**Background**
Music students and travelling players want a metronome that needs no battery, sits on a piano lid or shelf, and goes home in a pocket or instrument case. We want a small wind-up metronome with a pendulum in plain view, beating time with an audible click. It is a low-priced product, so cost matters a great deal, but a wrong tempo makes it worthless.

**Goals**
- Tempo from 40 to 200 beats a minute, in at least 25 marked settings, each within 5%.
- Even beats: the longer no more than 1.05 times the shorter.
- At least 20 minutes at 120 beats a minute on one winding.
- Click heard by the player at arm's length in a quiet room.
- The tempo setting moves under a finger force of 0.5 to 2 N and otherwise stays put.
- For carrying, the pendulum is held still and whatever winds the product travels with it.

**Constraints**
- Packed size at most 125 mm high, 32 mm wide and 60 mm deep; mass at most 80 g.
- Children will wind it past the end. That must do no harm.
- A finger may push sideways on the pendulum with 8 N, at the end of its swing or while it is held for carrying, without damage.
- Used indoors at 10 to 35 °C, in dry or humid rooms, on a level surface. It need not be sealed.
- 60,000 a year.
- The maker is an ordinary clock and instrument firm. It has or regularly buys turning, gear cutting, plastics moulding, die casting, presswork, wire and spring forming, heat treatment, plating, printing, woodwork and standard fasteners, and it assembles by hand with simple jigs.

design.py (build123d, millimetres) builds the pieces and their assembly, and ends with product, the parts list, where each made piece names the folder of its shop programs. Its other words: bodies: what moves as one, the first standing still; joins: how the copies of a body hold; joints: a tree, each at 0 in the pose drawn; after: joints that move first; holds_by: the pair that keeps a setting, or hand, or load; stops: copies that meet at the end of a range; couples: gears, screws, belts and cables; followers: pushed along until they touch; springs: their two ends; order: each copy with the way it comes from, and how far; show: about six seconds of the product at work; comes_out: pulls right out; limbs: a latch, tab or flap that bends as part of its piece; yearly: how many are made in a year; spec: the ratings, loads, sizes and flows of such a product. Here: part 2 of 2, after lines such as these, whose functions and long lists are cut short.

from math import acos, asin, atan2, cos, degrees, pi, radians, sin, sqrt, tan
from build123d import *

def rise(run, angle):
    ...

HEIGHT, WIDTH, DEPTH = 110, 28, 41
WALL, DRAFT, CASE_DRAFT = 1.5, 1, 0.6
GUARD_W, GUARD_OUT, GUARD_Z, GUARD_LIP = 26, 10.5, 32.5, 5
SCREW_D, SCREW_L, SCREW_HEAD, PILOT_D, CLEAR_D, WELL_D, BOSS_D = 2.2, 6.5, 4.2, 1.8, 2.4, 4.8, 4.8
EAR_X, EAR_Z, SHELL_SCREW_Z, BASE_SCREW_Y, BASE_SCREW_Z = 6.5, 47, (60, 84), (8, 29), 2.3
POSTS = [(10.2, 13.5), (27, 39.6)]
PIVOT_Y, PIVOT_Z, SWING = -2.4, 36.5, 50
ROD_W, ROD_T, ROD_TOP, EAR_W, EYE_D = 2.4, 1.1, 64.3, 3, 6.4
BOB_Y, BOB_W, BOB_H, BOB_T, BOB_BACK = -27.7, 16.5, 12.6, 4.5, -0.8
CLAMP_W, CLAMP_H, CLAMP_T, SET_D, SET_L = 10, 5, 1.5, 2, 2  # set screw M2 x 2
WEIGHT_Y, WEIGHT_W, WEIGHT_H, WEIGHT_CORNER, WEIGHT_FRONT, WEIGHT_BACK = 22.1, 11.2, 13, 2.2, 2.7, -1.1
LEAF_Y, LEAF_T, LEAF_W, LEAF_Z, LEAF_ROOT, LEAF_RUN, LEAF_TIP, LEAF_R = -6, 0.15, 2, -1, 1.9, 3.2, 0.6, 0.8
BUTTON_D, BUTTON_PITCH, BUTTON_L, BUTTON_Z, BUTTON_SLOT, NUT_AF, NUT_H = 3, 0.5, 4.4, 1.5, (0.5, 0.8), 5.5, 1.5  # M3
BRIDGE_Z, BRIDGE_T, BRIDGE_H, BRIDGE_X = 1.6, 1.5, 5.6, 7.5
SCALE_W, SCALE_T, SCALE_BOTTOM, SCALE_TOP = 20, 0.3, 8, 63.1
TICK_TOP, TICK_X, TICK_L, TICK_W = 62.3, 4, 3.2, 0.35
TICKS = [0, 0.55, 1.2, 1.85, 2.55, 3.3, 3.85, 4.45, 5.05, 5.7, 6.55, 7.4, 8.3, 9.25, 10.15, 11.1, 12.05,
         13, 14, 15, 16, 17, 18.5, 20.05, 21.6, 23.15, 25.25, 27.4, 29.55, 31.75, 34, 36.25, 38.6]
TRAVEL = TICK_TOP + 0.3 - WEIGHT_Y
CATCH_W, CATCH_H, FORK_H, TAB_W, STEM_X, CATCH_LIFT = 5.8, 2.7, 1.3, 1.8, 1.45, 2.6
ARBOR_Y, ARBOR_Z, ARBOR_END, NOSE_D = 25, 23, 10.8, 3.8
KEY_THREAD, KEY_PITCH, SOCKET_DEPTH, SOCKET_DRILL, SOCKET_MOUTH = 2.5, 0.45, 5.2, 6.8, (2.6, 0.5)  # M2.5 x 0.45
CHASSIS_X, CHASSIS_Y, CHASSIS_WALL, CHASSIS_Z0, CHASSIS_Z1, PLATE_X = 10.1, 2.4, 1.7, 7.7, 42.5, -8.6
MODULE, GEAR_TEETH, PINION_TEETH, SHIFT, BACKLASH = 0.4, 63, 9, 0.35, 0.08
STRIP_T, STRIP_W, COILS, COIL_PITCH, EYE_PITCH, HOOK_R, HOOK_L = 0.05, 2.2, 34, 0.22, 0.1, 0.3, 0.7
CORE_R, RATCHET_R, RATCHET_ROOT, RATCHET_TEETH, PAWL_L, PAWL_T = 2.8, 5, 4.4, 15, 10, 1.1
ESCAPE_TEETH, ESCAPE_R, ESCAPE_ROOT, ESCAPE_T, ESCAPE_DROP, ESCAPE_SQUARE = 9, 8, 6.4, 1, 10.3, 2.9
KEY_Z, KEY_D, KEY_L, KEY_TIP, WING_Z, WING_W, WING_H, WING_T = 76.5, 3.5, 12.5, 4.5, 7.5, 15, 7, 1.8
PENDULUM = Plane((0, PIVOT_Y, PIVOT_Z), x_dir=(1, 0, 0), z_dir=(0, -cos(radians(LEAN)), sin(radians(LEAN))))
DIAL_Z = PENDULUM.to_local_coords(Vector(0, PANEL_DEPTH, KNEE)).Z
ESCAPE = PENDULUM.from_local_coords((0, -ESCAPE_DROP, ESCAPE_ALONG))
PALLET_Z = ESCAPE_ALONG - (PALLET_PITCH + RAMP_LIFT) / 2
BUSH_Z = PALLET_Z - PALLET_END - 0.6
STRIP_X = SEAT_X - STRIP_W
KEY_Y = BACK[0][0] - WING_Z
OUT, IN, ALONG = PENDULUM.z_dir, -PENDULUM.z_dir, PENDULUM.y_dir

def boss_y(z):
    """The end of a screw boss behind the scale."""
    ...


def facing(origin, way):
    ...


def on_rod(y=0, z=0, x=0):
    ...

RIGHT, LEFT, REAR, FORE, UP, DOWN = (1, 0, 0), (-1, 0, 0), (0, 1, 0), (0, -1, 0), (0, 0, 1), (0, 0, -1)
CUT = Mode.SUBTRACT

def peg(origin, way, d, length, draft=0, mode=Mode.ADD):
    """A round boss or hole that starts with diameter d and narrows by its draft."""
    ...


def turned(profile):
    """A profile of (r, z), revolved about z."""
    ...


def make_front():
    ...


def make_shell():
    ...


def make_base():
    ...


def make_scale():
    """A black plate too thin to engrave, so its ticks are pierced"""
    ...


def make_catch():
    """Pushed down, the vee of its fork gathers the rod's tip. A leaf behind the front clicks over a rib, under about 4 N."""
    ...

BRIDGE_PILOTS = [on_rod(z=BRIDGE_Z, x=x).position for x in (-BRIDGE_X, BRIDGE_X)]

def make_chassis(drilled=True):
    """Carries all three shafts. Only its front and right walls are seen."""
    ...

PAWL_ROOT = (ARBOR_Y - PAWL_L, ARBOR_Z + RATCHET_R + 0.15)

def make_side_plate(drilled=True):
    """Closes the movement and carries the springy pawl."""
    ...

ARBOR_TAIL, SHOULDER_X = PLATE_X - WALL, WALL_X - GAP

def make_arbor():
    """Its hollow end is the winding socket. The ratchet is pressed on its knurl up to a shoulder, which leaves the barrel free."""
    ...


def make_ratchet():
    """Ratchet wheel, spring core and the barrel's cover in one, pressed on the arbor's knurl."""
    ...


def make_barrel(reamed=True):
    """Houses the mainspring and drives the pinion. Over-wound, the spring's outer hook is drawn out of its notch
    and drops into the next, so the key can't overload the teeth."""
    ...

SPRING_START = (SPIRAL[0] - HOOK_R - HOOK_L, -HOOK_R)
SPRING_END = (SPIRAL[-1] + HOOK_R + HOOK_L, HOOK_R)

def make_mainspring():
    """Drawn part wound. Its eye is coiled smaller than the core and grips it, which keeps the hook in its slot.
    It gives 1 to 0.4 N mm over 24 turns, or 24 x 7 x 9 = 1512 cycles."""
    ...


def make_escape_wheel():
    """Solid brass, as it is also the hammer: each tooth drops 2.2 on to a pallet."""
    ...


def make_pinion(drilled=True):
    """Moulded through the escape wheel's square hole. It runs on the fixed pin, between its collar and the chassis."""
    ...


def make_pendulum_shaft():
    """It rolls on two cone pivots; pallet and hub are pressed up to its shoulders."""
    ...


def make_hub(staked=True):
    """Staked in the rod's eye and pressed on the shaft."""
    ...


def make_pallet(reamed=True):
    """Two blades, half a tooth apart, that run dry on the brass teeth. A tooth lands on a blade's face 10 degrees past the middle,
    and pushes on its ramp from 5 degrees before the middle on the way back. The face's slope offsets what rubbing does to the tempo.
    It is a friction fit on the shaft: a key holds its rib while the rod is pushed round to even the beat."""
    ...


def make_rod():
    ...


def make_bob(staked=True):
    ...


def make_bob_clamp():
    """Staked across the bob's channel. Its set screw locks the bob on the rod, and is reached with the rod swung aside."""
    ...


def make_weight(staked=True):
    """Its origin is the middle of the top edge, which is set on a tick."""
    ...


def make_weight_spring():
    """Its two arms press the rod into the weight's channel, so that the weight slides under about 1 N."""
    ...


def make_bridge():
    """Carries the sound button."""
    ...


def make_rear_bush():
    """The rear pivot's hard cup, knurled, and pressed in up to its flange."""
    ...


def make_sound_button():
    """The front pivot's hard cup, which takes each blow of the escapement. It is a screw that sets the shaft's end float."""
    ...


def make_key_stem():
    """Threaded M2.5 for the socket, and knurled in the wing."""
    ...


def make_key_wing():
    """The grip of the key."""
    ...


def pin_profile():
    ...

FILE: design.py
def make_escape_pin():
    """Its tip is knurled, no wider than its shank, and pressed into the chassis. Its collar sets the pinion's end float."""
    with BuildPart() as pin:
        turned(pin_profile())
    return pin.part

def make_screw():
    r = SCREW_D / 2
    with BuildPart() as screw:
        turned([(0, -SCREW_L), (0.2, -SCREW_L), (r, 1.8 - SCREW_L), (r, 0), (SCREW_HEAD / 2, 0), (SCREW_HEAD / 2, 1), (1.4, 1.8), (0, 1.8)])
    return screw.part


def make_set_screw():
    with BuildPart() as screw:
        peg((0, 0, 0), DOWN, SET_D, SET_L)
        chamfer(screw.edges().group_by(Axis.Z)[0], 0.25)
        with BuildSketch():
            RegularPolygon(0.45, 6, major_radius=False)
        extrude(amount=-0.8, mode=CUT)
    return screw.part


def make_lock_nut():
    with BuildPart() as nut:
        with BuildSketch():
            RegularPolygon(NUT_AF / 2, 6, major_radius=False)
            Circle(BUTTON_D / 2, mode=CUT)
        extrude(amount=NUT_H)
    return nut.part


def on_arbor(x=0):
    return facing((x, ARBOR_Y, ARBOR_Z), RIGHT).location


def on_escape(x=0):
    return facing((x, ESCAPE.Y, ESCAPE.Z), RIGHT).location


KEY = facing((0, KEY_Y, KEY_Z), REAR).location
SCREWS = [  # bridge, side plate, chassis, shell, base
    *[facing(mouth + OUT * BRIDGE_T, OUT) for mouth in BRIDGE_PILOTS],
    *[facing((PLATE_X - WALL, y, z), LEFT) for y, z in POSTS],
    *[facing((x, boss_y(EAR_Z) + 0.3 + CHASSIS_WALL - rise(CHASSIS_X - x - 1, CASE_DRAFT), EAR_Z), REAR) for x in (-EAR_X, EAR_X)],
    *[facing((0, boss_y(z) + WALL, z), REAR) for z in SHELL_SCREW_Z],
    *[facing((0, y, BASE_SCREW_Z), DOWN) for y in BASE_SCREW_Y]]

if __name__ == "__main__":
    screw = make_screw()
    assembly = Compound(children=[
        Location() * make_front(),  # Front-1
        Location() * make_shell(),  # Shell-1
        Location() * make_base(),  # Base-1
        on_rod(z=DIAL_Z - SCALE_T) * make_scale(),  # Scale-1
        on_rod(SCALE_TOP) * make_catch(),  # Catch-1
        on_rod(z=BUTTON_Z) * make_sound_button(),  # Sound button-1
        on_rod(z=BRIDGE_Z + BRIDGE_T) * make_lock_nut(),  # Lock nut-1
        Location() * make_chassis(),  # Chassis-1
        Plane.YZ.location * make_side_plate(),  # Side plate-1
        on_rod(z=BRIDGE_Z) * make_bridge(),  # Bridge-1
        on_rod(z=BUSH_Z) * Rot(0, 180, 0) * make_rear_bush(),  # Rear bush-1
        on_arbor() * make_arbor(),  # Arbor-1
        on_arbor() * make_ratchet(),  # Ratchet-1
        on_arbor() * make_barrel(),  # Barrel-1
        on_arbor(STRIP_X) * make_mainspring(),  # Mainspring-1
        on_escape() * make_escape_wheel(),  # Escape wheel-1
        on_escape() * make_pinion(),  # Pinion-1
        on_escape() * make_escape_pin(),  # Escape pin-1
        on_rod() * make_pendulum_shaft(),  # Pendulum shaft-1
        on_rod(z=PALLET_Z) * make_pallet(),  # Pallet-1
        on_rod() * make_hub(),  # Hub-1
        on_rod() * make_rod(),  # Rod-1
        on_rod(BOB_Y) * make_bob(),  # Bob-1
        on_rod(BOB_Y, BOB_BACK - CLAMP_T) * make_bob_clamp(),  # Bob clamp-1
        on_rod(BOB_Y, -ROD_T / 2 - SET_L) * Rot(0, 180, 0) * make_set_screw(),  # Set screw-1
        on_rod(WEIGHT_Y) * make_weight(),  # Weight-1
        on_rod(WEIGHT_Y + LEAF_Y, LEAF_Z) * make_weight_spring(),  # Weight spring-1
        KEY * make_key_stem(),  # Key stem-1
        KEY * Pos(0, 0, WING_Z) * make_key_wing(),  # Key wing-1
        *[place.location * screw for place in SCREWS],  # Screw
    ])


def made(name, material, finish, **more):
    return {name: {"folder": name.lower().replace(" ", "_"), "material": material, "finish": finish, **more}}


def put(way, travel, *copies):
    return {"put": list(copies), "from": list(way), "travel": travel}


def thread(male, d, pitch, z0, z1):
    return [{"male": male, "d": d, "pitch": pitch, "from": [0, 0, z0], "to": [0, 0, z1]}]


def on_spring(point):
    return [STRIP_X + STRIP_W / 2, ARBOR_Y + point[0], ARBOR_Z + point[1]]


WHITE, YELLOW, ORANGE = "#f6f6f6 plastic", "#ffe04a plastic", "#f8700f plastic"
product = {
    "name": "Compact clockwork metronome",
    "yearly": 60000,
    "pieces": {
        **made("Front", "ABS", WHITE),
        **made("Shell", "ABS", YELLOW),
        **made("Base", "ABS", WHITE),
        **made("Scale", "aluminium 5052-H32", "black paint"),
        **made("Catch", "acetal (POM)", ORANGE, flexible=True),
        **made("Sound button", "case-hardening steel 16MnCr5", "steel", threads=thread(True, BUTTON_D, BUTTON_PITCH, 0, BUTTON_L)),
        "Lock nut": {"bought": f"ISO4035 M{BUTTON_D}"},
        **made("Chassis", "acetal (POM)", ORANGE),
        **made("Side plate", "acetal (POM)", ORANGE),
        **made("Bridge", "brass C260", "brass", threads=thread(False, BUTTON_D, BUTTON_PITCH, 0, BRIDGE_T)),
        **made("Rear bush", "case-hardening steel 16MnCr5", "steel"),
        **made("Arbor", "cold-heading steel C10C", "nickel"),
        **made("Ratchet", "PA6", "black plastic"),
        **made("Barrel", "acetal (POM)", "white plastic"),
        **made("Mainspring", "stainless spring steel 301", "stainless steel", flexible=True),
        **made("Escape wheel", "brass C260", "brass"),
        **made("Pinion", "PBT", "black plastic"),
        **made("Escape pin", "stainless steel 304", "stainless steel"),
        **made("Pendulum shaft", "stainless steel 420", "stainless steel"),
        **made("Pallet", "acetal (POM)", "white plastic"),
        **made("Hub", "brass C260", "brass", set=True),
        **made("Rod", "stainless spring steel 301", "stainless steel"),
        **made("Bob", "zinc", "satin chrome", set=True),
        **made("Bob clamp", "steel DC01", "zinc steel"),
        "Set screw": {"bought": f"ISO4026 M{SET_D}x{SET_L}"},
        **made("Weight", "zinc", "chrome", set=True),
        **made("Weight spring", "stainless spring steel 301", "stainless steel", flexible=True),
        **made("Key stem", "cold-heading steel C10C", "nickel", threads=thread(True, KEY_THREAD, KEY_PITCH, -KEY_PITCH, -KEY_TIP)),
        **made("Key wing", "zinc", "nickel"),
        "Screw": {"bought": f"TAPPING {SCREW_D}x{SCREW_L}"},
    },
    "bodies": {
        "case": ["Front-1"],
        "catch": ["Catch-1"],
        "key": ["Key stem-1", "Key wing-1"],
        "arbor": ["Arbor-1", "Ratchet-1"],
        "barrel": ["Barrel-1", "Mainspring-1"],
        "escape wheel": ["Escape wheel-1", "Pinion-1"],
        "pendulum": ["Pendulum shaft-1", "Pallet-1", "Hub-1", "Rod-1", "Bob-1", "Bob clamp-1", "Set screw-1"],
        "weight": ["Weight-1", "Weight spring-1"],
    },
    "joins": [
        ["Scale-1", "Front-1", "glue"], ["Pinion-1", "Escape wheel-1", "overmould"],
        ["Ratchet-1", "Arbor-1", "press"], ["Rear bush-1", "Chassis-1", "press"], ["Escape pin-1", "Chassis-1", "press"],
        ["Pallet-1", "Pendulum shaft-1", "press"], ["Hub-1", "Rod-1", "stake"], ["Hub-1", "Pendulum shaft-1", "press"], ["Bob-1", "Bob clamp-1", "stake"],
        ["Weight-1", "Weight spring-1", "stake"], ["Key wing-1", "Key stem-1", "press"],
    ],

    "joints": [
        {"name": "catch", "type": "slide", "on": "case", "moves": "catch", "at": on_rod(SCALE_TOP, DIAL_Z).position, "axis": ALONG, "range": [0, CATCH_LIFT], "holds_by": ["Catch-1", "Front-1"]},
        {"name": "key", "type": "slide", "on": "case", "moves": "key", "at": KEY.position, "axis": REAR, "range": [0, WING_Z + KEY_TIP], "comes_out": True, "holds_by": ["Key stem-1", "Shell-1"]},
        {"name": "wind", "type": "hinge", "on": "case", "moves": "arbor", "at": on_arbor().position, "axis": LEFT, "holds_by": ["Ratchet-1", "Side plate-1"]},
        # The barrel runs on the arbor, which stands still in the case except in winding
        {"name": "barrel", "type": "hinge", "on": "case", "moves": "barrel", "at": on_arbor().position, "axis": LEFT},
        {"name": "escape", "type": "hinge", "on": "case", "moves": "escape wheel", "at": ESCAPE, "axis": RIGHT},
        # Lower than the tick for 192, the weight meets the guard before the rod meets its stops, at 40 degrees or more
        {"name": "swing", "type": "hinge", "on": "case", "moves": "pendulum", "at": PENDULUM.origin, "axis": OUT, "range": [-SWING, SWING], "after": {"catch": CATCH_LIFT, "tempo": TICK_TOP - TICKS[-2] - WEIGHT_Y}},
        {"name": "tempo", "type": "slide", "on": "pendulum", "moves": "weight", "at": on_rod(WEIGHT_Y).position, "axis": ALONG, "range": [0, TRAVEL], "holds_by": ["Weight spring-1", "Rod-1"]},
    ],
    "stops": [
        *[{"joint": "swing", "at": at, "between": ["Rod-1", "Chassis-1"]} for at in (-SWING, SWING)],
        *[{"joint": "tempo", "at": at, "between": ["Weight-1", "Rod-1"]} for at in (0, TRAVEL)],
        {"joint": "catch", "at": 0, "between": ["Catch-1", "Scale-1"]},
        {"joint": "catch", "at": CATCH_LIFT, "between": ["Catch-1", "Front-1"]},
    ],
    "couples": [{"follows": "barrel", "drive": "escape", "ratio": PINION_TEETH / GEAR_TEETH, "between": ["Barrel-1", "Pinion-1"]}],

    "limbs": [{"name": "pawl", "of": "Side plate-1", "box": [[PAWL_ROOT[0] + 0.1, ARBOR_Z + RATCHET_ROOT - 0.5, ARBOR_TAIL - 0.1], [ARBOR_Y + 0.5, PAWL_ROOT[1] + PAWL_T + 0.5, PLATE_X + WALL + 0.1]],
               "at": [PLATE_X, PAWL_ROOT[0], PAWL_ROOT[1] + PAWL_T / 2], "axis": RIGHT, "range": [0, 4.5]}],
    "followers": [
        {"joint": "escape", "between": ["Escape wheel-1", "Pallet-1"], "toward": 1, "runs_on": 360 / ESCAPE_TEETH},
        {"joint": "pawl", "between": ["pawl", "Ratchet-1"], "toward": -1},
    ],
    "springs": [{"copy": "Mainspring-1", "from": ["arbor", on_spring(SPRING_START)], "to": ["barrel", on_spring(SPRING_END)]}],
    "order": [
        # The mainspring's eye is sprung over the core, its hook in the slot and in sight. Then it is greased, and wound down in a sleeve for the barrel to go over
        {"group": "spring motor", "steps": [{"put": ["Ratchet-1"]}, put(RIGHT, 8, "Mainspring-1"), put(RIGHT, 8, "Barrel-1"), put(RIGHT, 18, "Arbor-1")]},
        {"group": "bob", "steps": [{"put": ["Bob-1"]}, put(IN, 4, "Bob clamp-1")]},
        {"group": "rod", "steps": [{"put": ["Rod-1"]}, put(IN, 6, "Hub-1"), put(IN, 4, "Weight spring-1"), put(OUT, 6, "Weight-1"), put(-ALONG, 12, "@bob"), put(IN, 4, "Set screw-1")]},
        {"group": "pendulum", "steps": [{"put": ["Pendulum shaft-1"]}, put(IN, 10, "Pallet-1"), put(OUT, 10, "@rod")]},
        {"group": "escape", "steps": [{"put": ["Escape wheel-1"]}, put(LEFT, 8, "Pinion-1"), put(LEFT, 14, "Escape pin-1")]},
        {"group": "movement", "steps": [
            {"put": ["Chassis-1"]}, put(OUT, 25, "Rear bush-1"),
            put(OUT, 25, "@pendulum"), put(OUT, 5, "Bridge-1"), put(OUT, 8, "Screw-1", "Screw-2"),
            # Each cup gets a drop of oil. The button is run in until the shaft is snug, backed off a fifth of a turn, and locked
            put(OUT, 6, "Sound button-1"), put(OUT, 5, "Lock nut-1"),
            # The pin is pressed in until its collar meets a forked shim on the pinion, as thick as the end float, which is then drawn out
            put(LEFT, 20, "@escape"), put(LEFT, 25, "@spring motor"),
            put(LEFT, 10, "Side plate-1"), put(LEFT, 8, "Screw-3", "Screw-4")]},
        {"group": "key", "steps": [{"put": ["Key stem-1"]}, put(REAR, 8, "Key wing-1")]},
        {"put": ["Front-1"]},
        {"put": ["Catch-1"], "path": [ALONG * -(CATCH_H + 1), [0, 12, 0]]},
        put(OUT, 5, "Scale-1"),
        {"put": ["@movement"], "path": [[0, 0.4, 0], ALONG * -HEIGHT]},
        put(REAR, 8, "Screw-5", "Screw-6"),
        # It runs now: the pallet is turned until the beat is even, midway in the escape wheel's float, and the bob is set until the top tick beats 41
        put(REAR, 40, "Shell-1"),
        put(REAR, 35, "Screw-7", "Screw-8"),
        put(DOWN, 40, "Base-1"),
        put(DOWN, 8, "Screw-9", "Screw-10"),
        put(REAR, 14, "@key"),
    ],
    "show": [
        {"move": {"wind": 360}, "seconds": 1},
        {"move": {"tempo": TICK_TOP - TICKS[16] - WEIGHT_Y, "catch": CATCH_LIFT}, "seconds": 0.8},
        {"move": {"swing": 25}, "seconds": 0.4},
        *[{"move": {"swing": side * 25}, "seconds": 0.6} for side in (-1, 1) * 3],
        {"move": {"swing": 0}, "seconds": 0.3},
    ],
    "spec": {"size": [WIDTH, DEPTH + GUARD_OUT, HEIGHT], "loads": [{"joint": "swing", "newtons": 8}]},
}
